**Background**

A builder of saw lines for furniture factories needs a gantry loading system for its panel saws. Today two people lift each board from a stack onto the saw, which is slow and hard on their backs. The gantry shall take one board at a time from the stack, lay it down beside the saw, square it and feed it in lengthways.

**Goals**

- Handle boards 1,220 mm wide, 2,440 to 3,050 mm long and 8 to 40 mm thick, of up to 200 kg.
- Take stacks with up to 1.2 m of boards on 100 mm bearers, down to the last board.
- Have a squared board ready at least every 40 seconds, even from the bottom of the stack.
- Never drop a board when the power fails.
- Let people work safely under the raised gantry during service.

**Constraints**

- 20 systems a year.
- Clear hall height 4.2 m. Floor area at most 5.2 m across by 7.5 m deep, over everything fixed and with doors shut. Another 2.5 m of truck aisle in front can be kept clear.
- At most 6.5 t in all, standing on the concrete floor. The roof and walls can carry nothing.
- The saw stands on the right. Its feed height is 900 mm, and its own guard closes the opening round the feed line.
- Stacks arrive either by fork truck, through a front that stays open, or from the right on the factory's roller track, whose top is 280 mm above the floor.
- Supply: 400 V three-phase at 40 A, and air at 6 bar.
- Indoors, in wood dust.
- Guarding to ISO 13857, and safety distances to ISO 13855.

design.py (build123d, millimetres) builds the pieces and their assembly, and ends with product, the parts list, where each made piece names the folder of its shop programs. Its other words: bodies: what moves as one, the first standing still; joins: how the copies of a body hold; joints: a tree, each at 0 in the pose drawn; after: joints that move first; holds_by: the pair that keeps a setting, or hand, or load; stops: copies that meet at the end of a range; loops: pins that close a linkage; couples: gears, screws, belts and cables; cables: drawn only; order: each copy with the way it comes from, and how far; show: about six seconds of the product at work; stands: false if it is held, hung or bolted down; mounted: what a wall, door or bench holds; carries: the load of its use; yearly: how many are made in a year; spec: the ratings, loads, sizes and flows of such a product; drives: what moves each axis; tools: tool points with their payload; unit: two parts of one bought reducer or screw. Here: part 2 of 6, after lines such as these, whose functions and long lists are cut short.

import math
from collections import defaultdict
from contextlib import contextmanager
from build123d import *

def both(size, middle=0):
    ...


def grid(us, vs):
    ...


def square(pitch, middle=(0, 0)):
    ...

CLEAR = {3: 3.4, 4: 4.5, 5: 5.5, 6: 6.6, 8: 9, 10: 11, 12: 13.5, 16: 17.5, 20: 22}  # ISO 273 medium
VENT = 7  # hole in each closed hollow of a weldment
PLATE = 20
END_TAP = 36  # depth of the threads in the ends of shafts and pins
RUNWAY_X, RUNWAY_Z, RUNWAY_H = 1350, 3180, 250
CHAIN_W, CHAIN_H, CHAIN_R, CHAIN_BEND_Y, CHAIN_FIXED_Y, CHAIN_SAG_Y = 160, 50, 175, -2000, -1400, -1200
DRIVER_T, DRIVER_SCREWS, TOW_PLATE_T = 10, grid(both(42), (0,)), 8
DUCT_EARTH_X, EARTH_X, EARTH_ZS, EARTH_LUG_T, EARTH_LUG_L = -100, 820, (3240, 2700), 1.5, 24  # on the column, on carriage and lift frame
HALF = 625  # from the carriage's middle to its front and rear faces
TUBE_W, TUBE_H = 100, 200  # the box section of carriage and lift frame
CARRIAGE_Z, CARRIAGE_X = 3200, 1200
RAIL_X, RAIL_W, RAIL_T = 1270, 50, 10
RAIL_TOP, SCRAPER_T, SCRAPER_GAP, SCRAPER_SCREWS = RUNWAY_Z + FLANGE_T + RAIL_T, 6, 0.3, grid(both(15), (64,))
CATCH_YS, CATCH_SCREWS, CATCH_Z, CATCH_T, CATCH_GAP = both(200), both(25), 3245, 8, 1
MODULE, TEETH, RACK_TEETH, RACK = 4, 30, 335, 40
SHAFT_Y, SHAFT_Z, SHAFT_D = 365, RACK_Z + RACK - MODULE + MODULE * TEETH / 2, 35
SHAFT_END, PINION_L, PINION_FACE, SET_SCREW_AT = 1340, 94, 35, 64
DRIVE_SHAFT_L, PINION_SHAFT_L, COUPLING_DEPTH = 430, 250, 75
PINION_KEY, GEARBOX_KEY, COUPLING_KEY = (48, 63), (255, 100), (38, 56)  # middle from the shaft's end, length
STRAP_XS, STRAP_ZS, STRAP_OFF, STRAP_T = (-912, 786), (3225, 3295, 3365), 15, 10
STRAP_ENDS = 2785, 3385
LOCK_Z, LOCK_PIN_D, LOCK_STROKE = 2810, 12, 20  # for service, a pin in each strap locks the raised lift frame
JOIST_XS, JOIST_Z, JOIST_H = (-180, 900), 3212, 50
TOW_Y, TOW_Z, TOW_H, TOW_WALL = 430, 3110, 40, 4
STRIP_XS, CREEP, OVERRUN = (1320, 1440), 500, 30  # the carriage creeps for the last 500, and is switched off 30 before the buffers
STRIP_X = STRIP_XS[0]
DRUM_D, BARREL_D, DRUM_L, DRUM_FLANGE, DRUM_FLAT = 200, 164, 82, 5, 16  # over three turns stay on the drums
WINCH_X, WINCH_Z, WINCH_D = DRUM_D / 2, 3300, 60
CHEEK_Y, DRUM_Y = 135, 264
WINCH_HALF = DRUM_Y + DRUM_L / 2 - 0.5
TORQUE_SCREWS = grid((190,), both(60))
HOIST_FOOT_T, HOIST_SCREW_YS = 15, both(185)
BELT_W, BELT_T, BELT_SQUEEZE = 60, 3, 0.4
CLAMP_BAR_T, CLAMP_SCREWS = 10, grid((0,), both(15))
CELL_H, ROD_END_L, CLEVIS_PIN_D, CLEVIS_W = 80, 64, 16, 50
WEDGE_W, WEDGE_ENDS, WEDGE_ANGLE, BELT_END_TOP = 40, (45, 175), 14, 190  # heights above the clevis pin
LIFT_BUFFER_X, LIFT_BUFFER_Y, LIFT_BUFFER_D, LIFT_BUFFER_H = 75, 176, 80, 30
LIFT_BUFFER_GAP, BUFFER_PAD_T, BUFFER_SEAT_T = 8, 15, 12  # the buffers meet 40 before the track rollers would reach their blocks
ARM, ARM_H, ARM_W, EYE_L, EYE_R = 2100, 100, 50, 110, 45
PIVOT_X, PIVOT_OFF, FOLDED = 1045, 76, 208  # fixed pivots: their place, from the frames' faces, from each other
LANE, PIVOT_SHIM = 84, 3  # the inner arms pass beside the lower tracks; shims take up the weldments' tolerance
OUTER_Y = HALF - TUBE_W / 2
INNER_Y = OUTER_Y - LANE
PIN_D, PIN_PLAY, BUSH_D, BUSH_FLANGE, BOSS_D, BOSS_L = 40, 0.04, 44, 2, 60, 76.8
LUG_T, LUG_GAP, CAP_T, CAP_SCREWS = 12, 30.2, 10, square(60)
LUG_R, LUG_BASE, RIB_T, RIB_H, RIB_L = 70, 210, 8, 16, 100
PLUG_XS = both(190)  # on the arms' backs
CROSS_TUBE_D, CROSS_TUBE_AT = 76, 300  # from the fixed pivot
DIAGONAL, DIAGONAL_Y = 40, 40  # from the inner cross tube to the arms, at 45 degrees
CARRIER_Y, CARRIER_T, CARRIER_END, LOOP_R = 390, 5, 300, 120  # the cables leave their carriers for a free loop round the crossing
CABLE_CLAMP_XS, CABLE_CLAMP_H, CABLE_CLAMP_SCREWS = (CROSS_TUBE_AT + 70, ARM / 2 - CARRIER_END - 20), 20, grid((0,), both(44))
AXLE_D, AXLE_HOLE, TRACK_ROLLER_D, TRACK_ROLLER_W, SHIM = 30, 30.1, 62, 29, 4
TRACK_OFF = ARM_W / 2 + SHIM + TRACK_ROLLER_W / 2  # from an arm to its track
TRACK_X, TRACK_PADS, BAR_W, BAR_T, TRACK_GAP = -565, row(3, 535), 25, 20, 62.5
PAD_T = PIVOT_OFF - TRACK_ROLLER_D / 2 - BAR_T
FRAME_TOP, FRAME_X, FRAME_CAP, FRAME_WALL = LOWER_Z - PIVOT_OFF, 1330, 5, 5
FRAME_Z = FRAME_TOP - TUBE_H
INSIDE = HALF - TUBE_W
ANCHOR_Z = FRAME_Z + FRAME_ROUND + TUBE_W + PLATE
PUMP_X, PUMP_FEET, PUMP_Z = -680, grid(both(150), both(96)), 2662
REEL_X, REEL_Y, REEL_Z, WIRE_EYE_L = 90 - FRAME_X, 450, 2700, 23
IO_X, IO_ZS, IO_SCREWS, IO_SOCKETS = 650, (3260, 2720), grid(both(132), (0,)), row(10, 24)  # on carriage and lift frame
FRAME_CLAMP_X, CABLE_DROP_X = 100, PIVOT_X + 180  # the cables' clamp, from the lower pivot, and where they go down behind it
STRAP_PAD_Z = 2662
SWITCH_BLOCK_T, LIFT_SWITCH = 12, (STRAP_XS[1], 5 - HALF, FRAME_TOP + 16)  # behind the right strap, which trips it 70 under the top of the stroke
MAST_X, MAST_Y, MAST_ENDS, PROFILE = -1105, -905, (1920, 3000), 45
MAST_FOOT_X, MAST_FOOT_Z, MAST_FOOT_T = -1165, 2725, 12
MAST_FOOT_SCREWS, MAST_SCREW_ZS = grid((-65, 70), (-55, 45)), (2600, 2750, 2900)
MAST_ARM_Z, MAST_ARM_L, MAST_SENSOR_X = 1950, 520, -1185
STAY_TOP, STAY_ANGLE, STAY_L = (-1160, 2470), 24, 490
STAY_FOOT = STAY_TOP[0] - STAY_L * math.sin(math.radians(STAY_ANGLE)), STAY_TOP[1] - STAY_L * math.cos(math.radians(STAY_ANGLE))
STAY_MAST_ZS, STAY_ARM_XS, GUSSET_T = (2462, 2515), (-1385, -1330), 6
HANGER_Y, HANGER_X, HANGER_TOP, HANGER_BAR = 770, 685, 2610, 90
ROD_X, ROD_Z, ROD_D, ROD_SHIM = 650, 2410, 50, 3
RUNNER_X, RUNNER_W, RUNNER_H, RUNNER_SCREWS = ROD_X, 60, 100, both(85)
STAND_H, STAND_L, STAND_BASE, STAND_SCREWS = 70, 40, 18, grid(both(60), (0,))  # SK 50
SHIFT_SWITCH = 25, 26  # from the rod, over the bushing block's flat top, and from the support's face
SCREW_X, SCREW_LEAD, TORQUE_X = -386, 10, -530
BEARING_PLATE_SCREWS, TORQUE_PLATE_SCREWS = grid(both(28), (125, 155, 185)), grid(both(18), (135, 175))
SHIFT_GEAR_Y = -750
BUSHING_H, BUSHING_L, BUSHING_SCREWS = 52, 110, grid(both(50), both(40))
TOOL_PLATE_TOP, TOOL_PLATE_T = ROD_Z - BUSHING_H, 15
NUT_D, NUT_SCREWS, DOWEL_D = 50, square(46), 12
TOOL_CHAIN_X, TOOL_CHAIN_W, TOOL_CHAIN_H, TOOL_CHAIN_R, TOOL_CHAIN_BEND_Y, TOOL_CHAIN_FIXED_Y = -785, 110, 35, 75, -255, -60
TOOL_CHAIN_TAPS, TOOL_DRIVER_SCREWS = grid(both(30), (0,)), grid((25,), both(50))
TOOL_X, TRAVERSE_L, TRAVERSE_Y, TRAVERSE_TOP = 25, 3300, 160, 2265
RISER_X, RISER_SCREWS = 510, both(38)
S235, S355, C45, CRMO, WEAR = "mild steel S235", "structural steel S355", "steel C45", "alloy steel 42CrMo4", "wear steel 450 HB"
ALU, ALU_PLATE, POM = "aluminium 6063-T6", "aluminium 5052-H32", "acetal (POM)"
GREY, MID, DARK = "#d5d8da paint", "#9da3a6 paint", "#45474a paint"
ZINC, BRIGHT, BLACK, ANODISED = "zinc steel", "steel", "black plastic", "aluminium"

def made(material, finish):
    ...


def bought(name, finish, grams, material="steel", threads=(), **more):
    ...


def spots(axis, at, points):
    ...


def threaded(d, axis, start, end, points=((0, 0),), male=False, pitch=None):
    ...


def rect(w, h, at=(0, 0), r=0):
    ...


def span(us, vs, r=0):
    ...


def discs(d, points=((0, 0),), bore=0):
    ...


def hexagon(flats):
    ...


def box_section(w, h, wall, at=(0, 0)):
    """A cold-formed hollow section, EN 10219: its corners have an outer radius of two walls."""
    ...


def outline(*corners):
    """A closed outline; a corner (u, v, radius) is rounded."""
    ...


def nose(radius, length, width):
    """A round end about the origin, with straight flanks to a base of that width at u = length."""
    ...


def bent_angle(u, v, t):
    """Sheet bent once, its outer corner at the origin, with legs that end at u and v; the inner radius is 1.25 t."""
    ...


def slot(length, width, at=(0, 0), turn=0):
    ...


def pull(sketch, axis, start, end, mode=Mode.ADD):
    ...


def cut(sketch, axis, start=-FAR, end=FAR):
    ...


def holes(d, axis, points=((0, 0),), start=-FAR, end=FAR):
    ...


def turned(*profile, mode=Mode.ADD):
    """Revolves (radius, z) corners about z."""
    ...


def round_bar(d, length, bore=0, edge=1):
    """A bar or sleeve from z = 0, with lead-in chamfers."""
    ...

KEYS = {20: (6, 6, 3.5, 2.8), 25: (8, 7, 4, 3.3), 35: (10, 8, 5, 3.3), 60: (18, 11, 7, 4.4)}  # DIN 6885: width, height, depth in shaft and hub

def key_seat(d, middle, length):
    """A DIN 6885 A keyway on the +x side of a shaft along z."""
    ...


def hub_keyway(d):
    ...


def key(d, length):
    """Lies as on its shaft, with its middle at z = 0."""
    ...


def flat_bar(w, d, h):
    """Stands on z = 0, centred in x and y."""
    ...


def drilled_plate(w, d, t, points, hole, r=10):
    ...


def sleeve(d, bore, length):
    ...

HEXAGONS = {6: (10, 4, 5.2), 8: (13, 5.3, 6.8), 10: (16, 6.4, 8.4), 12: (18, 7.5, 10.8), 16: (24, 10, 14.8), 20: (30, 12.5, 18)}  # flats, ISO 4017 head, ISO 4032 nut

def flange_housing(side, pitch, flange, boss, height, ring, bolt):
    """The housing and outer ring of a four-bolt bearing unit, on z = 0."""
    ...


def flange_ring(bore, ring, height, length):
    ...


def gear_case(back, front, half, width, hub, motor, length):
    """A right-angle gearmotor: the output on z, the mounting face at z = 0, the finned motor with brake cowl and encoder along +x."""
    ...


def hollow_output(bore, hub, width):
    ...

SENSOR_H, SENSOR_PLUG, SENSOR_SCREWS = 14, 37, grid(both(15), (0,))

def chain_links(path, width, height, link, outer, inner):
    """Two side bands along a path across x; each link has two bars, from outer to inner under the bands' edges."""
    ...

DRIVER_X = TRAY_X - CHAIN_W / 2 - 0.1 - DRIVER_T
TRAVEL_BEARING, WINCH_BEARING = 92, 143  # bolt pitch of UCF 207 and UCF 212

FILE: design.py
@made(POM, BLACK)
def make_rail_scraper():  # z = 0 is the rail's top
    half, notch = 33, RAIL_W / 2 + SCRAPER_GAP
    with BuildPart() as p:
        pull(outline((-half, -8), (-notch, -8), (-notch, SCRAPER_GAP), (notch, SCRAPER_GAP), (notch, -8), (half, -8), (half, 76, 4), (-half, 76, 4)), "y", -SCRAPER_T, 0)
        holes(CLEAR[6], "y", SCRAPER_SCREWS)
    return p.part


CATCH_DROP = CATCH_Z - RUNWAY_Z + CATCH_GAP + CATCH_T


@made(S235, GREY)
def make_anti_lift_plate():
    with BuildPart() as p:
        pull(bent_angle(70, CATCH_DROP + 20, CATCH_T), "y", *both(45))
        holes(CLEAR[12], "x", grid(CATCH_SCREWS, (CATCH_DROP,)))  # wide, to set the gap
    return p.part


@made(S235, GREY)
def make_strap():
    with BuildPart() as p:
        pull(span(both(25), STRAP_ENDS, r=8), "y", -STRAP_T, 0)
        holes(CLEAR[10], "y", grid((0,), STRAP_ZS))
        holes(20, "y", [(0, LOCK_Z)])
    return p.part


@made(S235, GREY)
def make_strap_packer():
    with BuildPart() as p:
        pull(span(both(25), (-STRAP_OFF, 0)), "z", STRAP_ZS[0] - 15, STRAP_ENDS[1])
        holes(10, "y", grid((0,), STRAP_ZS))
    return p.part


PLUNGER, PLUNGER_NOSE, PLUNGER_L = "index plunger M20, hardened pin 12, stroke 20, with rest position", STRAP_T + 4, 48


@bought(PLUNGER, ZINC, 110, threads=threaded(20, "z", 0, -PLUNGER_NOSE, male=True))
def make_lock_plunger():
    with BuildPart() as p:
        pull(discs(20), "z", -PLUNGER_NOSE, PLUNGER_L)
        pull(hexagon(24), "z", 0, 10)
        holes(LOCK_PIN_D + 0.1, "z", end=2)
        holes(16.1, "z", start=2, end=8 + LOCK_STROKE)
        holes(8.1, "z")
    return p.part


@bought(PLUNGER, "stainless steel", 130)
def make_lock_pin():
    r, collar, knob = LOCK_PIN_D / 2, 2 + LOCK_STROKE, PLUNGER_L + LOCK_STROKE + 1
    with BuildPart() as p:
        turned((0, -PLUNGER_NOSE), (r - 1, -PLUNGER_NOSE), (r, 1 - PLUNGER_NOSE), (r, collar), (8, collar), (8, collar + 6), (4, collar + 6), (4, knob),
               (9, knob), (9, knob + 8), (15, knob + 11), (15, knob + 18, 3), (0, knob + 18))
    return p.part


@made(S235, GREY)
def make_tow_post():
    return flat_bar(PLATE, 44, CARRIAGE_Z - TOW_Z - TOW_H)


@made(S235, GREY)
def make_tow_arm():
    screw_holes = [(at - STRIP_X + x, y) for at in STRIP_XS for x, y in SENSOR_SCREWS]
    with BuildPart() as p:
        pull(box_section(60, TOW_H, TOW_WALL, (0, TOW_H / 2)), "x", CARRIAGE_X - 2 * PLATE - STRIP_X, DRIVER_X - TOW_PLATE_T - STRIP_X)
        holes(CLEAR[4], "z", screw_holes, TOW_H / 2)
        holes(9, "z", screw_holes, end=TOW_H / 2)
    return p.part


@made(S235, GREY)
def make_tow_plate():
    with BuildPart() as p:
        pull(span(both(55), (-CHAIN_H / 2, CHAIN_H / 2 + TOW_H + 8), r=8), "x", -TOW_PLATE_T, 0)
        holes(CLEAR[6], "x", DRIVER_SCREWS)
    return p.part


TRAVEL_MOTOR = "bevel geared motor 400 V 3 kW, 9:1, IP54, with spring-applied brake 40 Nm and multiturn encoder"


@bought(TRAVEL_MOTOR, "#5c6166 paint", 52000, "cast iron", threaded(12, "z", 0, 24, square(TRAVEL_BEARING)))
def make_travel_gearmotor():
    with BuildPart() as p:
        gear_case(85, 135, 90, 180, 55, 176, 480)
        pull(rect(120, 110, (250, 0), r=8), "z", 160, 230)  # terminal box
        pull(discs(26, [(250, -34)]), "z", 230, 255)  # gland
        holes(12, "z", square(TRAVEL_BEARING), 0, 24)
    return p.part


@bought(TRAVEL_MOTOR, BRIGHT, 2200)
def make_travel_output():
    return hollow_output(SHAFT_D, 55, 180)


@bought("flange bearing UCF 207, with locking collar", DARK, 1100, "cast iron")
def make_travel_bearing():
    return flange_housing(117, TRAVEL_BEARING, 16, 88, 34, 48, 12)


@bought("flange bearing UCF 207, with locking collar", BRIGHT, 300)
def make_travel_bearing_ring():
    return flange_ring(SHAFT_D, 48, 34, 44)


def travel_shaft(length, *keys):
    with BuildPart() as p:
        round_bar(SHAFT_D, length)
        for middle, long in (PINION_KEY, *keys, (length - COUPLING_KEY[0], COUPLING_KEY[1])):
            key_seat(SHAFT_D, middle, long)
    return p.part


@made(C45, BRIGHT)
def make_drive_shaft():
    return travel_shaft(DRIVE_SHAFT_L, GEARBOX_KEY)


@made(C45, BRIGHT)
def make_pinion_shaft():
    return travel_shaft(PINION_SHAFT_L)


@bought("key DIN 6885 A 10 x 8 x 63", BRIGHT, 38)
def make_pinion_key():
    return key(SHAFT_D, PINION_KEY[1])


@bought("key DIN 6885 A 10 x 8 x 100", BRIGHT, 62)
def make_gearbox_key():
    return key(SHAFT_D, GEARBOX_KEY[1])


@bought("key DIN 6885 A 10 x 8 x 56", BRIGHT, 34)
def make_coupling_key():
    return key(SHAFT_D, COUPLING_KEY[1])


LINE_SHAFT_L = 2 * SHAFT_END - DRIVE_SHAFT_L - PINION_SHAFT_L + 2 * COUPLING_DEPTH


@bought("line shaft 50 with split, keyed clamp hubs for 35 shafts, 400 Nm", ANODISED, 9500)
def make_line_shaft():
    end, hub = LINE_SHAFT_L, COUPLING_DEPTH + 15
    with BuildPart() as p:
        turned((0, 0), (35, 0), (35, hub), (25, hub + 10), (25, end - hub - 10), (35, end - hub), (35, end), (0, end))
        for start in (0, end - COUPLING_DEPTH):
            holes(SHAFT_D, "z", start=start, end=start + COUPLING_DEPTH)
            cut(span((0, SHAFT_D / 2 + KEYS[SHAFT_D][3]), both(KEYS[SHAFT_D][0] / 2)), "z", start, start + COUPLING_DEPTH)
    return p.part


BACKLASH, PINION_HUB, PINION_BORE = 0.4, 60, SHAFT_D + 0.02


def involute_wheel():
    """20 degree teeth, one of them on +x."""
    pitch = MODULE * TEETH / 2
    base, tip, root = pitch * math.cos(math.radians(20)), pitch + MODULE, pitch - 1.25 * MODULE
    unrolled = lambda r: math.sqrt((r / base) ** 2 - 1) - math.acos(base / r)
    half = lambda r: (math.pi * MODULE - 2 * BACKLASH) / (4 * pitch) + unrolled(pitch) - unrolled(max(r, base))
    point = lambda r, angle: (r * math.cos(angle), r * math.sin(angle))
    radii = [base + (tip - base) * k / 5 for k in range(6)]
    with BuildSketch() as s:
        with BuildLine():
            for k in range(TEETH):
                at, step = 2 * math.pi * k / TEETH, 2 * math.pi / TEETH
                for side in (-1, 1):
                    Line(point(root, at + side * half(root)), point(base, at + side * half(base)))
                    Spline(*[point(r, at + side * half(r)) for r in radii])
                ThreePointArc(point(tip, at - half(tip)), point(tip, at), point(tip, at + half(tip)))
                ThreePointArc(point(root, at + half(root)), point(root, at + step / 2), point(root, at + step - half(root)))
        make_face()
    return s.sketch


@made(CRMO, "blackened steel")
def make_pinion():
    with BuildPart() as p:
        pull(involute_wheel(), "z", 0, PINION_FACE)
        turned((0, PINION_FACE), (PINION_HUB / 2, PINION_FACE), (PINION_HUB / 2, PINION_L - 1), (PINION_HUB / 2 - 1, PINION_L), (0, PINION_L))
        holes(PINION_BORE, "z")
        hub_keyway(SHAFT_D)
        holes(8, "y", [(0, SET_SCREW_AT)], 0)
    return p.part


# ---------------------------------------------------------------- Hoist

CHEEK_STEP = JOIST_Z + JOIST_H + HOIST_FOOT_T


@made(S235, GREY)
def make_hoist_cheek():
    left, right = (x - WINCH_X for x in JOIST_XS)
    step, half = CHEEK_STEP - WINCH_Z, TUBE_H / 2
    with BuildPart() as p:
        pull(outline((left - 40, step), (left + 60, step, 10), (left + 60, -half, 10), (280, -half), (400, step - 30), (right - 60, step - 30, 10), (right - 60, step, 10),
                     (right + 40, step), (right + 40, half - 40), (right - 100, half), (left + 20, half), (left - 40, half - 40)), "y", *both(PLATE / 2))
        holes(80, "y")
        holes(16, "y", square(WINCH_BEARING))
        holes(CLEAR[16], "y", TORQUE_SCREWS)
    return p.part


@made(S235, GREY)
def make_hoist_foot():
    with BuildPart() as p:
        pull(span(both(50), (0, HOIST_FOOT_T)), "y", *both(210))
        holes(CLEAR[10], "z", grid((0,), HOIST_SCREW_YS))
    return p.part


@made(S235, GREY)
def make_buffer_pad():
    return flat_bar(100, LIFT_BUFFER_D, BUFFER_PAD_T)


BUFFER_SEAT_TOP = WINCH_Z - TUBE_H / 2 - BUFFER_PAD_T - LIFT_BUFFER_GAP - LIFT_BUFFER_H


@made(S235, GREY)
def make_buffer_post():
    with BuildPart() as p:
        pull(box_section(LIFT_BUFFER_D, LIFT_BUFFER_D, 3), "z", 0, BUFFER_SEAT_TOP - BUFFER_SEAT_T - ANCHOR_Z)
    return p.part


@made(S235, GREY)
def make_buffer_seat():
    return drilled_plate(LIFT_BUFFER_D, LIFT_BUFFER_D, BUFFER_SEAT_T, [(0, 0)], 12, 6)


@bought("rubber buffer 80 x 30 with M12 stud, 12 kN", "black rubber", 300, "rubber", threaded(12, "z", 0, -BUFFER_SEAT_T, male=True))
def make_lift_buffer():
    r = LIFT_BUFFER_D / 2
    with BuildPart() as p:
        turned((0, -BUFFER_SEAT_T), (6, -BUFFER_SEAT_T), (6, 0), (r, 0), (r, LIFT_BUFFER_H, 4), (0, LIFT_BUFFER_H))
    return p.part


LIFT_MOTOR = "bevel geared motor 400 V 7.5 kW, 30:1, IP54, with spring-applied brake 150 Nm, encoder and geared two-channel final limit switch"


@bought(LIFT_MOTOR, "#5c6166 paint", 128000, "cast iron", threaded(16, "z", 0, 30, TORQUE_SCREWS))
def make_lift_gearmotor():
    with BuildPart() as p:
        gear_case(110, 230, 118, 240, 85, 236, 490)
        pull(rect(140, 140, (350, 120), r=8), "y", -170, -90)  # terminal box
        pull(discs(32, [(-130, 120)]), "x", 420, 450)  # gland
        pull(rect(80, 90, (0, 120), r=8), "x", -180, -110)  # final limit switch: 4 over the top of the stroke, and under its bottom
        pull(discs(15, [(-145, 120)]), "y", -58, -40)  # its plug
        holes(16, "z", TORQUE_SCREWS, 0, 30)
    return p.part


@bought(LIFT_MOTOR, BRIGHT, 6000)
def make_lift_output():
    return hollow_output(WINCH_D, 85, 240)


@bought("flange bearing UCF 212, with locking collar", DARK, 3300, "cast iron")
def make_winch_bearing():
    return flange_housing(175, WINCH_BEARING, 20, 135, 48, 76, 16)


@bought("flange bearing UCF 212, with locking collar", BRIGHT, 1000)
def make_winch_bearing_ring():
    return flange_ring(WINCH_D, 76, 48, DRUM_Y - DRUM_L / 2 - CHEEK_Y - PLATE)


DRUM_KEY_L, WINCH_KEY_L = 63, 160


@made(C45, BRIGHT)
def make_winding_shaft():
    with BuildPart() as p:
        round_bar(WINCH_D, 2 * WINCH_HALF)
        key_seat(WINCH_D, WINCH_HALF, WINCH_KEY_L)
        for z in both(DRUM_Y - 2, WINCH_HALF):
            key_seat(WINCH_D, z, DRUM_KEY_L)
        holes(12, "z", end=END_TAP)
        holes(12, "z", start=2 * WINCH_HALF - END_TAP)
    return p.part


@bought("key DIN 6885 A 18 x 11 x 63", BRIGHT, 92)
def make_drum_key():
    return key(WINCH_D, DRUM_KEY_L)


@bought("key DIN 6885 A 18 x 11 x 160", BRIGHT, 240)
def make_winch_key():
    return key(WINCH_D, WINCH_KEY_L)


FLAT_X = DRUM_FLAT - BARREL_D / 2
CLAMP_X = FLAT_X - BELT_T + BELT_SQUEEZE


@made(S355, ZINC)
def make_drum_barrel():
    """The belt's end is screwed to the flat under a bar, and the turns lie over both."""
    with BuildPart() as p:
        round_bar(BARREL_D, DRUM_L, WINCH_D + 0.08)
        hub_keyway(WINCH_D)
        cut(span((-BARREL_D, FLAT_X), both(BARREL_D)), "z", *both(BELT_W / 2 + 0.1, DRUM_L / 2))
        holes(8, "x", [(y, DRUM_L / 2 + z) for y, z in CLAMP_SCREWS], end=FLAT_X + 20)
    return p.part


@made(S235, ZINC)
def make_belt_clamp():
    """It lies on z = 0; y runs across the belt."""
    with BuildPart() as p:
        pull(rect(40, BELT_W, r=3), "z", 0, CLAMP_BAR_T)
        with Locations(*spots("z", CLAMP_BAR_T, CLAMP_SCREWS)):
            CounterSinkHole(CLEAR[8] / 2, 8.96, counter_sink_angle=90)
    return p.part


@made(S235, ZINC)
def make_drum_flange():
    return sleeve(236, BARREL_D + 0.2, DRUM_FLANGE)


@made(S235, ZINC)
def make_end_washer():
    return sleeve(90, CLEAR[12], 8)


# The rear belt carries up to 10.5 kN with the tool shifted and the rated board: a sixth of what breaks it.
BELT = "flat lifting belt 60 x 3, polyurethane with steel cords, 64 kN"


@bought(BELT + ", drum end", "black rubber", 25, "rubber")
def make_belt_tail():
    with BuildPart() as p:
        pull(discs(BARREL_D) & span((FLAT_X - BELT_T, FLAT_X), both(BARREL_D)), "z", *both(BELT_W / 2))
        holes(CLEAR[8], "x", CLAMP_SCREWS)
    return p.part


@bought(BELT + ", wound", "black rubber", 1500, "rubber")
def make_belt_coil():
    """The first turn lies flat on the clamp bar."""
    with BuildPart() as p:
        pull(discs(DRUM_D), "z", *both(BELT_W / 2))
        cut(discs(BARREL_D) & span((CLAMP_X - CLAMP_BAR_T, BARREL_D), both(BARREL_D)), "z")
    return p.part


def wedge(grow, top):
    """The wedge's outline, grown all round; the belt's loaded run lies on x = 0, over the clevis pin."""
    lean, low = math.radians(WEDGE_ANGLE), WEDGE_ENDS[0] - grow
    left, right = BELT_T / 2 - grow, BELT_T / 2 + WEDGE_W + grow * (1 + math.sin(lean)) / math.cos(lean)
    return outline((left, top), (left, low, 16 + grow), (right, low, 16 + grow), (right - (top - low) * math.tan(lean), top))


@bought(BELT + ", wedged end", "black rubber", 130, "rubber")
def make_belt_end():
    with BuildPart() as p:
        pull(wedge(BELT_T, BELT_END_TOP), "y", *both(BELT_W / 2))
        cut(wedge(0, BELT_END_TOP), "y")
    return p.part


SOCKET = "wedge socket for a 60 x 3 belt, with wedge and clevis, 64 kN"


@bought(SOCKET, ZINC, 2300)
def make_wedge_socket():
    """The pull draws the wedge tighter. The origin is the middle of the clevis."""
    r, inside = 22, BELT_W / 2 + 0.1
    with BuildPart() as p:
        pull(outline((-r, r), (56, r), (56, 55), (28, 165), (-14, 165), (-14, 55)), "y", *both(inside + 7))
        cut(wedge(BELT_T - BELT_SQUEEZE / 2, BELT_END_TOP), "y", *both(inside))
        cut(span((-r, 56), (36, 75)), "y", *both(inside))
        pull(discs(2 * r) + span(both(r), (0, r)), "y", *both(CLEVIS_W / 2))
        cut(span(both(r), both(r)), "y", *both(11))
        holes(CLEVIS_PIN_D + 0.05, "y")
    return p.part


@bought(SOCKET, ZINC, 1300)
def make_belt_wedge():
    with BuildPart() as p:
        pull(wedge(0, WEDGE_ENDS[1]), "y", *both(BELT_W / 2))
    return p.part


@bought("shoulder screw ISO 7379 16 x 50, M12", "blackened steel", 130, threads=threaded(12, "z", -CLEVIS_W, -CLEVIS_W - 18, male=True))
def make_clevis_pin():
    with BuildPart() as p:
        pull(discs(12), "z", -CLEVIS_W - 18, -CLEVIS_W)
        pull(discs(CLEVIS_PIN_D - 0.03), "z", -CLEVIS_W, 0)
        pull(discs(24), "z", 0, 11)
        cut(hexagon(8), "z", 5, 11)
    return p.part


@bought("heavy rod end ISO 12240-4, bore 16, M16 female, 70 kN", ZINC, 230, threads=threaded(16, "z", -ROD_END_L, 28 - ROD_END_L))
def make_rod_end():
    with BuildPart() as p:
        pull(discs(42) + span(both(11), (-34, 0)), "y", *both(7.5))
        pull(discs(28), "y", *both(10.5))
        pull(discs(22), "z", -ROD_END_L, -30)
        pull(discs(27), "z", -ROD_END_L, 8 - ROD_END_L)
        holes(CLEVIS_PIN_D, "y")
        holes(16, "z", end=28 - ROD_END_L)
    return p.part


@bought("tension load cell 20 kN, breaking load 60 kN, 24 V, with M16 studs", "stainless steel", 900,
        threads=threaded(16, "z", 0, -18, male=True) + threaded(16, "z", CELL_H, CELL_H + 39, male=True))
def make_load_cell():
    with BuildPart() as p:
        turned((0, -18), (8, -18), (8, 0), (18, 0), (18, 15), (28, 18), (28, CELL_H - 18), (14, CELL_H - 15), (14, CELL_H), (8, CELL_H), (8, CELL_H + 39), (0, CELL_H + 39))
    return p.part


ROD_END_FOOT = ANCHOR_Z + CELL_H + 2 + HEXAGONS[16][2]  # on its lock nut
CLEVIS_Z = ROD_END_FOOT + ROD_END_L


# ---------------------------------------------------------------- Scissor

@made(S355, GREY)
def make_arm_tube():
    with BuildPart() as p:
        pull(box_section(ARM_W, ARM_H, 4), "x", *both(ARM / 2 - EYE_L))
        holes(BOSS_D + 0.1, "y")
        holes(8, "z", grid(PLUG_XS, (0,)), end=0)  # vents, plugged after painting
    return p.part


def eye(bore):
    with BuildPart() as p:
        pull(nose(EYE_R, EYE_L, ARM_H), "y", *both(ARM_W / 2))
        holes(bore, "y")
    return p.part


@made(S355, GREY)
def make_pivot_eye():
    return eye(BUSH_D)  # H7 for the bushes


@made(S355, GREY)
def make_roller_eye():
    return eye(AXLE_HOLE)


@made(S355, GREY)
def make_centre_boss():
    with BuildPart() as p:
        round_bar(BOSS_D, BOSS_L, BUSH_D)
    return p.part


def cross_tube(lane):
    with BuildPart() as p:
        pull(discs(CROSS_TUBE_D, bore=CROSS_TUBE_D - 8), "y", *both(lane - ARM_W / 2))
        holes(VENT, "z", start=0)
    return p.part


@made(S235, GREY)
def make_outer_cross_tube():
    return cross_tube(OUTER_Y)


@made(S235, GREY)
def make_inner_cross_tube():
    return cross_tube(INNER_Y)


DIAGONAL_RUN = INNER_Y - ARM_W / 2 - DIAGONAL_Y
DIAGONAL_HALF = DIAGONAL_RUN / math.sqrt(2)


@made(S235, GREY)
def make_diagonal():
    """Both ends are mitred; the long side is at +y."""
    long, short = DIAGONAL_HALF + DIAGONAL / 2, DIAGONAL_HALF - DIAGONAL / 2
    with BuildPart() as p:
        pull(box_section(DIAGONAL, DIAGONAL, 3), "x", *both(long))
        for end in (-1, 1):
            cut(outline((end * long, DIAGONAL / 2), (end * long, -DIAGONAL / 2), (end * short, -DIAGONAL / 2)), "z")
        holes(VENT, "z", start=0)
    return p.part

@made(S235, GREY)
def make_cable_carrier():
    with BuildPart() as p:
        pull(rect(100, CARRIER_T), "x", CROSS_TUBE_AT - 40, ARM / 2 - CARRIER_END)
        holes(5, "z", grid(CABLE_CLAMP_XS, [y for _, y in CABLE_CLAMP_SCREWS]))
    return p.part


@bought("strain relief clamp for five cables, with its inserts", BLACK, 35, "PA6")
def make_cable_clamp():
    with BuildPart() as p:
        pull(rect(20, 100, r=3), "z", 0, CABLE_CLAMP_H)
        cut(span(both(37), (0, 14)), "x")
        holes(CLEAR[5], "z", CABLE_CLAMP_SCREWS)
    return p.part


@bought("flanged plain bush 40 x 44 x 22, PTFE-lined steel", "bronze", 55)
def make_bush():
    r, outside = PIN_D / 2 + 0.01, (BUSH_D + 0.05) / 2
    with BuildPart() as p:
        turned((r, -20), (outside, -20), (outside, 0), (26.5, 0), (26.5, BUSH_FLANGE), (r, BUSH_FLANGE))
    return p.part


@made(S235, GREY)
def make_pivot_lug():
    """The base lies at +z."""
    with BuildPart() as p:
        pull(nose(LUG_R, PIVOT_OFF, LUG_BASE).rotate(Axis.Z, 90), "y", *both(LUG_T / 2))
        holes(PIN_D, "y")  # H7
        holes(8, "y", CAP_SCREWS)
    return p.part


RIB_LEAN = math.degrees(math.atan2(LUG_BASE / 2, PIVOT_OFF) + math.acos(LUG_R / math.hypot(PIVOT_OFF, LUG_BASE / 2))) - 90


@made(S235, GREY)
def make_lug_rib():
    return flat_bar(RIB_T, RIB_H, RIB_L)


@bought("shim washers DIN 988 40 x 56, picked to fit, 3 thick", BRIGHT, 28)
def make_pivot_shim():
    return sleeve(56, PIN_D + 0.2, PIVOT_SHIM)


@made(S235, GREY)
def make_keeper_cap():
    with BuildPart() as p:
        pull(discs(115), "z", 0, CAP_T)
        holes(CLEAR[8], "z", CAP_SCREWS)
        with Locations((0, 0, CAP_T)):
            CounterSinkHole(CLEAR[10] / 2, 11.2, counter_sink_angle=90)
    return p.part


SHORT_PIN_L, CENTRE_PIN_L = 2 * (LUG_GAP + LUG_T) + 2, LANE + BOSS_L + 2 * BUSH_FLANGE + 0.2


def pin(length, *taps):
    """40 f7."""
    with BuildPart() as p:
        round_bar(PIN_D - PIN_PLAY, length)
        for d, start, end in taps:
            holes(d, "z", start=start, end=end)
    return p.part


@made(CRMO, BRIGHT)
def make_short_pin():
    return pin(SHORT_PIN_L, (10, 0, 22))


@made(CRMO, BRIGHT)
def make_long_pin():
    return pin(SHORT_PIN_L + LANE, (10, 0, 22))


@made(CRMO, BRIGHT)
def make_centre_pin():
    return pin(CENTRE_PIN_L, (12, 0, END_TAP), (12, CENTRE_PIN_L - END_TAP, CENTRE_PIN_L))


@made(S235, GREY)
def make_pin_sleeve():
    with BuildPart() as p:
        round_bar(BOSS_D, LANE, PIN_D + 0.3)
    return p.part


ROLLER_AXLE_HALF = OUTER_Y + ARM_W / 2 - 0.5


@made(C45, BRIGHT)
def make_roller_axle():
    with BuildPart() as p:
        pull(discs(AXLE_D), "y", *both(ROLLER_AXLE_HALF))
        holes(12, "y", end=END_TAP - ROLLER_AXLE_HALF)
        holes(12, "y", start=ROLLER_AXLE_HALF - END_TAP)
    return p.part


def spacer_tube(lane):
    with BuildPart() as p:
        pull(discs(40, bore=30.4), "y", *both(lane - TRACK_OFF - TRACK_ROLLER_W / 2))
    return p.part


@made(S235, GREY)
def make_outer_spacer_tube():
    return spacer_tube(OUTER_Y)


@made(S235, GREY)
def make_inner_spacer_tube():
    return spacer_tube(INNER_Y)


@made(POM, "#e6dfc8 plastic")
def make_axle_ring():
    with BuildPart() as p:
        round_bar(96, LANE, AXLE_D + 0.3, 2)
    return p.part


@made(S235, ZINC)
def make_axle_cap():
    return sleeve(56, CLEAR[12], 8)


@made(S235, ZINC)
def make_roller_shim():
    return sleeve(44, AXLE_D + 0.5, SHIM)


TRACK_ROLLER = "track roller NUTR 30, 30 x 62 x 29, sealed"


@bought(TRACK_ROLLER, BRIGHT, 160)
def make_track_roller_ring():
    half, r = TRACK_ROLLER_W / 2, AXLE_D / 2
    with BuildPart() as p:
        turned((r, -half), (22, -half), (22, 3 - half), (19, 3 - half), (19, half - 3), (22, half - 3), (22, half), (r, half))
    return p.part


@bought(TRACK_ROLLER, BRIGHT, 310)
def make_track_roller():
    half, r = TRACK_ROLLER_W / 2 - 0.5, TRACK_ROLLER_D / 2
    with BuildPart() as p:
        turned((22.1, -half), (r - 1, -half), (r, 1 - half), (r, half - 1), (r - 1, half), (22.1, half), (22.1, half - 2.6), (19.05, half - 2.6), (19.05, 2.6 - half), (22.1, 2.6 - half))
    return p.part


@made(WEAR, BRIGHT)
def make_wear_bar():
    with BuildPart() as p:
        pull(span(both(BAR_W / 2), (0, BAR_T)), "x", *both(TRACK_PADS[-1] + 20))
        holes(CLEAR[10], "z", grid(TRACK_PADS[::2], (0,)))
    return p.part


@made(S235, ZINC)
def make_track_block():
    with BuildPart() as p:
        pull(rect(40, BAR_W), "z", 0, TRACK_GAP)
        holes(CLEAR[10], "z")
    return p.part


@made(S235, GREY)
def make_track_pad():  # +y points inward from the beam's middle, with a hole for either track
    with BuildPart() as p:
        pull(span(both(25), (0, PAD_T)), "y", -30, TRACK_OFF + LANE + 22)
        holes(10, "z", grid((0,), (TRACK_OFF, TRACK_OFF + LANE)))
    return p.part


# ---------------------------------------------------------------- Lift frame, mast and hanger frame

@made(S235, GREY)
def make_frame_beam():
    """Its face is at -y."""
    with BuildPart() as p:
        pull(box_section(TUBE_W, TUBE_H, FRAME_WALL, (0, TUBE_H / 2)), "x", *both(FRAME_X - FRAME_CAP))
        holes(CLEAR[10], "y", [(MAST_FOOT_X + x, MAST_FOOT_Z - FRAME_Z + z) for x, z in MAST_FOOT_SCREWS], end=0)
        holes(LOCK_PIN_D + 2, "y", grid(STRAP_XS, (LOCK_Z - FRAME_Z,)), end=0)
        holes(5, "y", [(at + x, STRAP_PAD_Z - FRAME_Z) for at in STRAP_XS for x, _ in SENSOR_SCREWS], end=0)
        holes(5, "y", [(x - IO_X, IO_ZS[1] - FRAME_Z) for x, _ in IO_SCREWS], 0)
        holes(5, "y", [(-EARTH_X, EARTH_ZS[1] - FRAME_Z)], 0)
    return p.part


@made(S235, GREY)
def make_frame_cap():
    with BuildPart() as p:
        pull(rect(TUBE_W, TUBE_H, r=10), "x", *both(FRAME_CAP / 2))
    return p.part


REEL_SCREWS = grid(both(30), (35,))


@made(S235, GREY)
def make_frame_side():
    with BuildPart() as p:
        pull(box_section(TUBE_W - 20, TUBE_H, 4, (0, TUBE_H / 2)), "y", *both(INSIDE))
        holes(4, "x", [(REEL_Y + y, REEL_Z - FRAME_Z + z) for y, z in REEL_SCREWS], 0)
    return p.part


@made(S235, GREY)
def make_frame_member():
    with BuildPart() as p:
        pull(box_section(TUBE_H + 50, TUBE_W, 5, (0, TUBE_W / 2)), "y", *both(INSIDE))
        holes(VENT, "z", end=TUBE_W / 2)
        holes(5, "z", [(FRAME_CLAMP_X, CARRIER_Y + y) for _, y in CABLE_CLAMP_SCREWS], TUBE_W / 2)
    return p.part


ANCHOR_PAD_Y = (LIFT_BUFFER_Y + DRUM_Y) / 2


@made(S235, GREY)
def make_anchor_pad():  # it reaches the member's side walls
    return drilled_plate(240, 180, PLATE, [(0, DRUM_Y - ANCHOR_PAD_Y)], 16)


@made(S235, GREY)
def make_hanger_pad():
    return drilled_plate(210, 64, PLATE, grid(RUNNER_SCREWS, (0,)), 12)


@made(S235, GREY)
def make_pump_bearer():
    with BuildPart() as p:
        pull(span(both(40), (-10, 0)), "y", *both(INSIDE))
        holes(8, "z", grid((0,), sorted({y for _, y in PUMP_FEET})))
    return p.part


@bought("dry vane vacuum pump 400 V 1.5 kW, 60 m3/h, with silencer", MID, 46000, "cast iron")
def make_vacuum_pump():
    with BuildPart() as p:
        pull(rect(360, 220, r=10), "z", 0, 10)
        pull(span(both(78), (10, 210), r=25), "x", -240, 0)
        pull(discs(170, [(0, 110)]), "x", 0, 250)
        pull(rect(110, 80, (65, 120), r=8), "y", 60, 125)  # terminal box
        pull(discs(22, [(95, 128)]), "x", 120, 140)  # gland
        pull(discs(34, [(-120, 150)], 25), "y", 78, 110)  # inlet, G3/4
        holes(CLEAR[8], "z", PUMP_FEET, 0, 10)
    return p.part


@bought("draw-wire height sensor 2 m, 24 V", "#b5a04a paint", 1500, "aluminium")
def make_draw_wire_sensor():
    """Its foot stands on x = 0."""
    with BuildPart() as p:
        pull(span(both(42), (-20, 45), r=5), "x", 0, 8)
        pull(discs(150, [(80, 0)]), "y", *both(18))
        pull(span((8, 30), (-20, 45)), "y", *both(18))
        pull(discs(58, [(80, 0)]), "y", -60, -18)
        holes(CLEAR[4], "x", REEL_SCREWS)
    return p.part


@bought("eye screw M6 for the draw wire", ZINC, 12, threads=threaded(6, "z", 0, 10, male=True))
def make_wire_eye():
    with BuildPart() as p:
        pull(discs(6), "z", 0, 10)
        pull(discs(14), "z", -5, 0)
        pull(discs(20, [(0, 10 - WIRE_EYE_L)], 10), "x", *both(2.5))
    return p.part


@made(S235, GREY)
def make_switch_block():
    with BuildPart() as p:
        pull(span((0, SWITCH_BLOCK_T), (FRAME_TOP - LIFT_SWITCH[2], 14)), "x", *both(25))
        holes(CLEAR[4], "y", SENSOR_SCREWS)
    return p.part


@made(POM, BLACK)
def make_strap_pad():
    return drilled_plate(46, 22, 10, SENSOR_SCREWS, CLEAR[5], 3)


@made(S235, GREY)
def make_mast_foot():
    with BuildPart() as p:
        pull(rect(190, 370, r=10), "y", -MAST_FOOT_T, 0)
        holes(CLEAR[10], "y", MAST_FOOT_SCREWS)
    return p.part


@made(S235, GREY)
def make_mast_backing():  # plug-welded inside the beam
    with BuildPart() as p:
        pull(span(both(88), (-72, 62), r=5), "y", 0, 10)
        holes(10, "y", MAST_FOOT_SCREWS)
    return p.part


@made(S235, GREY)
def make_mast_web():
    """Its edge on the foot is at y = 0, the mast's face at x = 0."""
    mast = MAST_Y + HALF + MAST_FOOT_T
    with BuildPart() as p:
        pull(outline((0, -175), (0, 175), (mast + 40, 215), (mast - 22, 215, 8), (mast - 22, -175, 8)), "x", -10, 0)
        holes(8, "x", [(mast, z - MAST_FOOT_Z) for z in MAST_SCREW_ZS])
    return p.part


@made(S235, GREY)
def make_mast_block():
    with BuildPart() as p:
        pull(rect(80, 70), "z", *both(45))
        holes(30.1, "z")
    return p.part


@made(S235, BRIGHT)
def make_mast_pin():
    with BuildPart() as p:
        pull(discs(30), "z", *both(180))
    return p.part


def t_slot_profile():
    """45 x 45 with four T-slots of 10."""
    with BuildSketch() as s:
        RectangleRounded(PROFILE, PROFILE, 3)
        groove = outline((23, 5), (19, 5), (19, 10), (13, 10), (9, 6), (9, -6), (13, -10), (19, -10), (19, -5), (23, -5))
        for turn in range(0, 360, 90):
            add(groove, rotation=turn, mode=Mode.SUBTRACT)
        with GridLocations(33, 33, 2, 2):
            Rectangle(6, 6, mode=Mode.SUBTRACT)
        Circle(4.25, mode=Mode.SUBTRACT)
    return s.sketch


@made(ALU, ANODISED)
def make_mast():
    with BuildPart() as p:
        pull(t_slot_profile(), "z", *MAST_ENDS)
        holes(CLEAR[8], "x", grid((0,), MAST_SCREW_ZS))
        holes(CLEAR[10], "x", [(0, MAST_ARM_Z)])
        holes(CLEAR[8], "y", grid((0,), STAY_MAST_ZS))
    return p.part


MAST_FACE = MAST_X - PROFILE / 2


@made(ALU, ANODISED)
def make_mast_arm():
    with BuildPart() as p:
        pull(t_slot_profile(), "x", -MAST_ARM_L, 0)
        holes(CLEAR[8], "y", [(x - MAST_FACE, 0) for x in STAY_ARM_XS])
        holes(10, "x", start=-24)
        holes(4, "z", [(MAST_SENSOR_X - MAST_FACE + x, 0) for x, _ in SENSOR_SCREWS])
    return p.part


@made(ALU, ANODISED)
def make_mast_stay():
    with BuildPart() as p:
        pull(rect(40, PROFILE), "z", -STAY_L - 15, 15)
        holes(8, "y", [(0, 0), (0, -STAY_L)])
    return p.part


@made(ALU_PLATE, ANODISED)
def make_upper_gusset():
    with BuildPart() as p:
        pull(span((-105, 20), (-25, 65), r=4), "y", -GUSSET_T, 0)
        holes(CLEAR[8], "y", [(STAY_TOP[0] - MAST_X, 0), *[(0, z - STAY_TOP[1]) for z in STAY_MAST_ZS]])
    return p.part


@made(ALU_PLATE, ANODISED)
def make_lower_gusset():
    with BuildPart() as p:
        pull(span(both(50), (-20, 105), r=4), "y", -GUSSET_T, 0)
        holes(CLEAR[8], "y", [(0, STAY_FOOT[1] - MAST_ARM_Z), *[(x - STAY_FOOT[0], 0) for x in STAY_ARM_XS]])
    return p.part


@made(S235, GREY)
def make_hanger_plate():
    """z = 0 is the height of the guide rods."""
    top, leg = HANGER_TOP - ROD_Z, 2 * ROD_X - HANGER_X
    half = [(leg, top - HANGER_BAR, 10), (leg, -45, 5), (HANGER_X, -45, 5), (HANGER_X, top, 5)]
    with BuildPart() as p:
        pull(outline(*half, *[(-x, z, r) for x, z, r in half[::-1]]), "y", *both(PLATE / 2))
        holes(CLEAR[16], "y", grid(both(ROD_X), (0,)))
        holes(8, "y", [(SCREW_X + x, z) for x, z in BEARING_PLATE_SCREWS] + [(TORQUE_X + x, z) for x, z in TORQUE_PLATE_SCREWS])
    return p.part


@made(S235, GREY)
def make_runner():
    with BuildPart() as p:
        pull(box_section(RUNNER_W, RUNNER_H, 4, (0, -RUNNER_H / 2)), "y", *both(HANGER_Y))
        holes(VENT, "z", end=0)
    return p.part


@made(S235, GREY)
def make_runner_foot():
    return drilled_plate(210, 80, PLATE, grid(RUNNER_SCREWS, (0,)), CLEAR[12])


@made(S235, GREY)
def make_support_pad():
    """y = 0 is the shaft support's inner face, which is the tool's stop."""
    with BuildPart() as p:
        pull(span(both(74), (-STAND_L - 5, 60), r=6), "z", 0, PLATE)
        holes(12, "z", [(x, -STAND_L / 2) for x, _ in STAND_SCREWS])
        holes(4, "z", [(SHIFT_SWITCH[0], SHIFT_SWITCH[1] + y) for y, _ in SENSOR_SCREWS], end=14)
    return p.part


TOOL_CHAIN = "energy chain 110 x 35, radius 75, with end brackets"
TOOL_CHAIN_LOW = TOOL_PLATE_TOP + DRIVER_T + 0.1 + TOOL_CHAIN_H / 2
TOOL_CHAIN_HIGH = TOOL_CHAIN_LOW + 2 * TOOL_CHAIN_R
CHAIN_ARM_Z, CHAIN_ARM_T = TOOL_CHAIN_HIGH + TOOL_CHAIN_H / 2, 10


@made(S235, GREY)
def make_chain_arm():
    with BuildPart() as p:
        pull(span(both(25), (0, CHAIN_ARM_T)), "x", -TOOL_CHAIN_W / 2, -RUNNER_X - RUNNER_W / 2 - TOOL_CHAIN_X)
        holes(CLEAR[6], "z", TOOL_CHAIN_TAPS)
    return p.part


@bought(TOOL_CHAIN, BLACK, 1300, "PA6", threaded(6, "z", 2 * TOOL_CHAIN_R + TOOL_CHAIN_H / 2, 2 * TOOL_CHAIN_R + TOOL_CHAIN_H / 2 - 4, [(x, TOOL_CHAIN_FIXED_Y) for x, _ in TOOL_CHAIN_TAPS]))
def make_tool_chain():
    """From the tool plate, round the bend, to the arm on the runner; z = 0 is the middle of the lower run."""
    high = 2 * TOOL_CHAIN_R
    with BuildLine() as way:
        Line((TRAVERSE_Y + 60, 0), (TOOL_CHAIN_BEND_Y, 0))
        ThreePointArc((TOOL_CHAIN_BEND_Y, 0), (TOOL_CHAIN_BEND_Y - TOOL_CHAIN_R, TOOL_CHAIN_R), (TOOL_CHAIN_BEND_Y, high))
        Line((TOOL_CHAIN_BEND_Y, high), (TOOL_CHAIN_FIXED_Y + 25, high))
    top = high + TOOL_CHAIN_H / 2
    with BuildPart() as p:
        chain_links(way.wire(), TOOL_CHAIN_W, TOOL_CHAIN_H, 40, 1.5, 4)
        pull(rect(TOOL_CHAIN_W, 50, (0, TOOL_CHAIN_FIXED_Y)), "z", top - 4, top)  # fixed end bracket
        holes(6, "z", [(x, TOOL_CHAIN_FIXED_Y) for x, _ in TOOL_CHAIN_TAPS], top - 4)
    return p.part


@bought(TOOL_CHAIN, BLACK, 160, "PA6", threaded(6, "z", 0, DRIVER_T, TOOL_DRIVER_SCREWS))
def make_tool_chain_driver():  # the moving end's bracket
    return drilled_plate(TOOL_CHAIN_W, 120, DRIVER_T, TOOL_DRIVER_SCREWS, 6, 5)


SUPPORT_D, SUPPORT_PITCH = 57, 70 / math.sqrt(2)  # FK 20 and FF 20: the pilot, and four M6 on a circle of 70


@made(S235, GREY)
def make_bearing_plate():
    with BuildPart() as p:
        pull(span(both(48), (-48, HANGER_TOP - ROD_Z + 10), r=4), "y", *both(PLATE / 2))
        holes(SUPPORT_D, "y")  # H7 for the support bearing's pilot
        holes(6, "y", square(SUPPORT_PITCH))
        holes(CLEAR[8], "y", BEARING_PLATE_SCREWS)
    return p.part


@made(S235, GREY)
def make_torque_plate():
    with BuildPart() as p:
        pull(span(both(35), (-35, HANGER_TOP - ROD_Z), r=4), "y", *both(PLATE / 2))
        holes(CLEAR[10], "y")
        holes(CLEAR[8], "y", TORQUE_PLATE_SCREWS)
    return p.part


ROD_HALF = HANGER_Y - ROD_SHIM


@bought("linear shaft 50 h6, Cf53, induction hardened to 60 HRC and ground, ends tapped M16", "chrome", 23500,
        threads=threaded(16, "y", -ROD_HALF, END_TAP - ROD_HALF) + threaded(16, "y", ROD_HALF, ROD_HALF - END_TAP))
def make_guide_rod():
    with BuildPart() as p:
        pull(discs(ROD_D), "y", *both(ROD_HALF))
        holes(16, "y", end=END_TAP - ROD_HALF)
        holes(16, "y", start=ROD_HALF - END_TAP)
    return p.part


@bought("shaft support SK 50, slit, with its clamp screw", ANODISED, 820, "aluminium")
def make_shaft_support():  # it hangs from z = 0, and is shimmed until the rod is parallel to the screw
    with BuildPart() as p:
        pull(span(both(74), (-STAND_BASE, 0)) + span(both(37), (-115, 0)), "y", -STAND_L, 0)
        holes(ROD_D, "y", [(0, -STAND_H)])
        cut(span(both(1), (-115, -STAND_H)), "y")
        holes(14, "z", [(x, -STAND_L / 2) for x, _ in STAND_SCREWS])
    return p.part


@bought("linear ball bushing block SC 50, sealed", ANODISED, 3300, "aluminium", threaded(10, "z", 0, 25, BUSHING_SCREWS))
def make_bushing_block():
    with BuildPart() as p:
        pull(outline((-61, 0), (61, 0), (61, 80), (40, 102), (-40, 102), (-61, 80)), "y", *both(BUSHING_L / 2))
        holes(ROD_D + 0.05, "y", [(0, BUSHING_H)])
        holes(10, "z", BUSHING_SCREWS, 0, 25)
    return p.part


SUPPORT, FLOATING = "fixed ball screw support FK 20", "floating ball screw support FF 20"
FIXED_FLANGE, FIXED_PILOT, FLOATING_FLANGE, FLOATING_PILOT, LOCK_NUT_H = 22, 30, 11, 9, 11


def support_housing(flange, pilot):
    """The flange stands on z = 0, the pilot lies below."""
    with BuildPart() as p:
        pull(rect(68, 68, r=7), "z", 0, flange)
        pull(discs(SUPPORT_D - 0.02), "z", -pilot, 0)
        holes(30.2, "z")
        holes(38.2, "z", start=-5.1, end=5.1)
        holes(CLEAR[6], "z", square(SUPPORT_PITCH))
    return p.part


def support_ring(flange, pilot):
    with BuildPart() as p:
        pull(discs(30), "z", -pilot - 1, flange + 1)
        pull(discs(38), "z", *both(5))
        holes(20, "z")
    return p.part


@bought(SUPPORT, "blackened steel", 950)
def make_support_bearing():
    return support_housing(FIXED_FLANGE, FIXED_PILOT)


@bought(SUPPORT, BRIGHT, 190)
def make_support_ring():
    return support_ring(FIXED_FLANGE, FIXED_PILOT)


@bought(FLOATING, "blackened steel", 340)
def make_floating_bearing():
    return support_housing(FLOATING_FLANGE, FLOATING_PILOT)


@bought(FLOATING, BRIGHT, 70)
def make_floating_ring():
    return support_ring(FLOATING_FLANGE, FLOATING_PILOT)


@bought("bearing lock nut M20 x 1", "blackened steel", 55, threads=threaded(20, "z", 0, LOCK_NUT_H, pitch=1))
def make_screw_lock_nut():
    with BuildPart() as p:
        pull(rect(32, 32, r=6), "z", 0, LOCK_NUT_H)
        holes(20, "z")
    return p.part


BALL_SCREW = "ball screw 32 x 10 with flanged nut, ends machined for FK 20 and FF 20"
SHIFT_GEAR_W, SHIFT_KEY_L = 100, 63
SCREW_SHOULDERS = SHIFT_GEAR_Y + SHIFT_GEAR_W + 5, HANGER_Y + PLATE - FIXED_FLANGE - 1
LOCK_NUT_Y = HANGER_Y + PLATE + FIXED_PILOT + 1
SCREW_ENDS = -HANGER_Y - PLATE - FLOATING_PILOT - 4, LOCK_NUT_Y + LOCK_NUT_H + 3


@bought(BALL_SCREW, BRIGHT, 9000, threads=threaded(20, "z", LOCK_NUT_Y - 4, SCREW_ENDS[1], male=True, pitch=1))
def make_ball_screw():  # z stands for y
    (start, end), (front, rear) = SCREW_ENDS, SCREW_SHOULDERS
    with BuildPart() as p:
        turned((0, start), (9, start), (10, start + 1), (10, front), (16, front), (16, rear), (10, rear), (10, end - 1), (9, end), (0, end))
        key_seat(20, SHIFT_GEAR_Y + SHIFT_GEAR_W / 2, SHIFT_KEY_L)
    return p.part


@bought(BALL_SCREW, BRIGHT, 900)
def make_ball_nut():
    with BuildPart() as p:
        turned((16.05, -14), (40, -14), (40, 0), (NUT_D / 2 - 0.02, 0), (NUT_D / 2 - 0.02, 75), (16.05, 75))
        holes(CLEAR[6], "z", NUT_SCREWS)
    return p.part


@bought("key DIN 6885 A 6 x 6 x 63", BRIGHT, 17)
def make_shift_key():
    return key(20, SHIFT_KEY_L)


SHIFT_MOTOR = "right-angle geared motor 400 V 0.37 kW, 5:1, with brake, multiturn absolute encoder and torque arm"
TORQUE_ARM, TORQUE_FACE = TORQUE_X - SCREW_X, -HANGER_Y - PLATE - SHIFT_GEAR_Y


@bought(SHIFT_MOTOR, "#6a6c6e paint", 13000, "aluminium", threaded(10, "z", TORQUE_FACE, TORQUE_FACE + 25, [(TORQUE_ARM, 0)]))
def make_shift_gearmotor():
    with BuildPart() as p:
        gear_case(55, 55, 55, SHIFT_GEAR_W, 32, 120, 270)
        pull(slot(-TORQUE_ARM - 10, 36, ((TORQUE_ARM - 46) / 2, 0)), "z", 0, 12)
        pull(discs(32, [(TORQUE_ARM, 0)]), "z", TORQUE_FACE, 0)
        pull(rect(70, 60, (185, 0)), "z", -50, 10)
        pull(span((135, 235), (-132, 32), r=6), "z", -120, -45)  # terminal box
        pull(discs(24, [(-95, -85), (-35, -85)]), "x", 235, 275)  # plugs
        holes(10, "z", [(TORQUE_ARM, 0)], TORQUE_FACE, TORQUE_FACE + 25)
    return p.part


@bought(SHIFT_MOTOR, BRIGHT, 450)
def make_shift_output():
    return hollow_output(20, 32, SHIFT_GEAR_W)


# ---------------------------------------------------------------- Tool plate and traverse

RISERS = grid(both(RISER_X), both(TRAVERSE_Y))
DOWELS = RISERS[0], RISERS[3]
RISER_H = TOOL_PLATE_TOP - TOOL_PLATE_T - TRAVERSE_TOP


@made(S235, MID)
def make_tool_plate():
    with BuildSketch() as s:
        Circle(460)
        with Locations(*grid((0,), both(TRAVERSE_Y))):
            RectangleRounded(2 * ROD_X + 140, 120, 10)
        add(span((TOOL_CHAIN_X - TOOL_CHAIN_W / 2, -ROD_X), both(60, TRAVERSE_Y), r=10))  # for the chain
        Circle(270, mode=Mode.SUBTRACT)
    with BuildPart() as p:
        pull(s.sketch, "z", -TOOL_PLATE_T, 0)
        holes(CLEAR[10], "z", [(x + u, y + v) for x, y in grid(both(ROD_X), both(TRAVERSE_Y)) for u, v in BUSHING_SCREWS])
        holes(CLEAR[16], "z", [(x + u, y) for x, y in RISERS for u in RISER_SCREWS])
        holes(CLEAR[6], "z", [(TOOL_CHAIN_X + x, TRAVERSE_Y + y) for x, y in TOOL_DRIVER_SCREWS])
        holes(DOWEL_D, "z", DOWELS)  # H7
    return p.part


@made(S235, MID)
def make_nut_bracket():
    with BuildPart() as p:
        pull(outline((-55, -BUSHING_H), (55, -BUSHING_H), (42, 44, 15), (-42, 44, 15)), "y", 0, PLATE)
        holes(NUT_D, "y")  # H7
        holes(6, "y", NUT_SCREWS)
    return p.part


@made(S235, MID)
def make_riser():
    with BuildPart() as p:
        pull(rect(120, 50), "z", 0, RISER_H)
        holes(16, "z", grid(RISER_SCREWS, (0,)), RISER_H - 34)
        floor = RISER_H - 24
        turned((0, floor - 3.5), (DOWEL_D / 2, floor), (DOWEL_D / 2, RISER_H), (0, RISER_H), mode=Mode.SUBTRACT)  # H7, blind, so that the reservoir stays shut
    return p.part
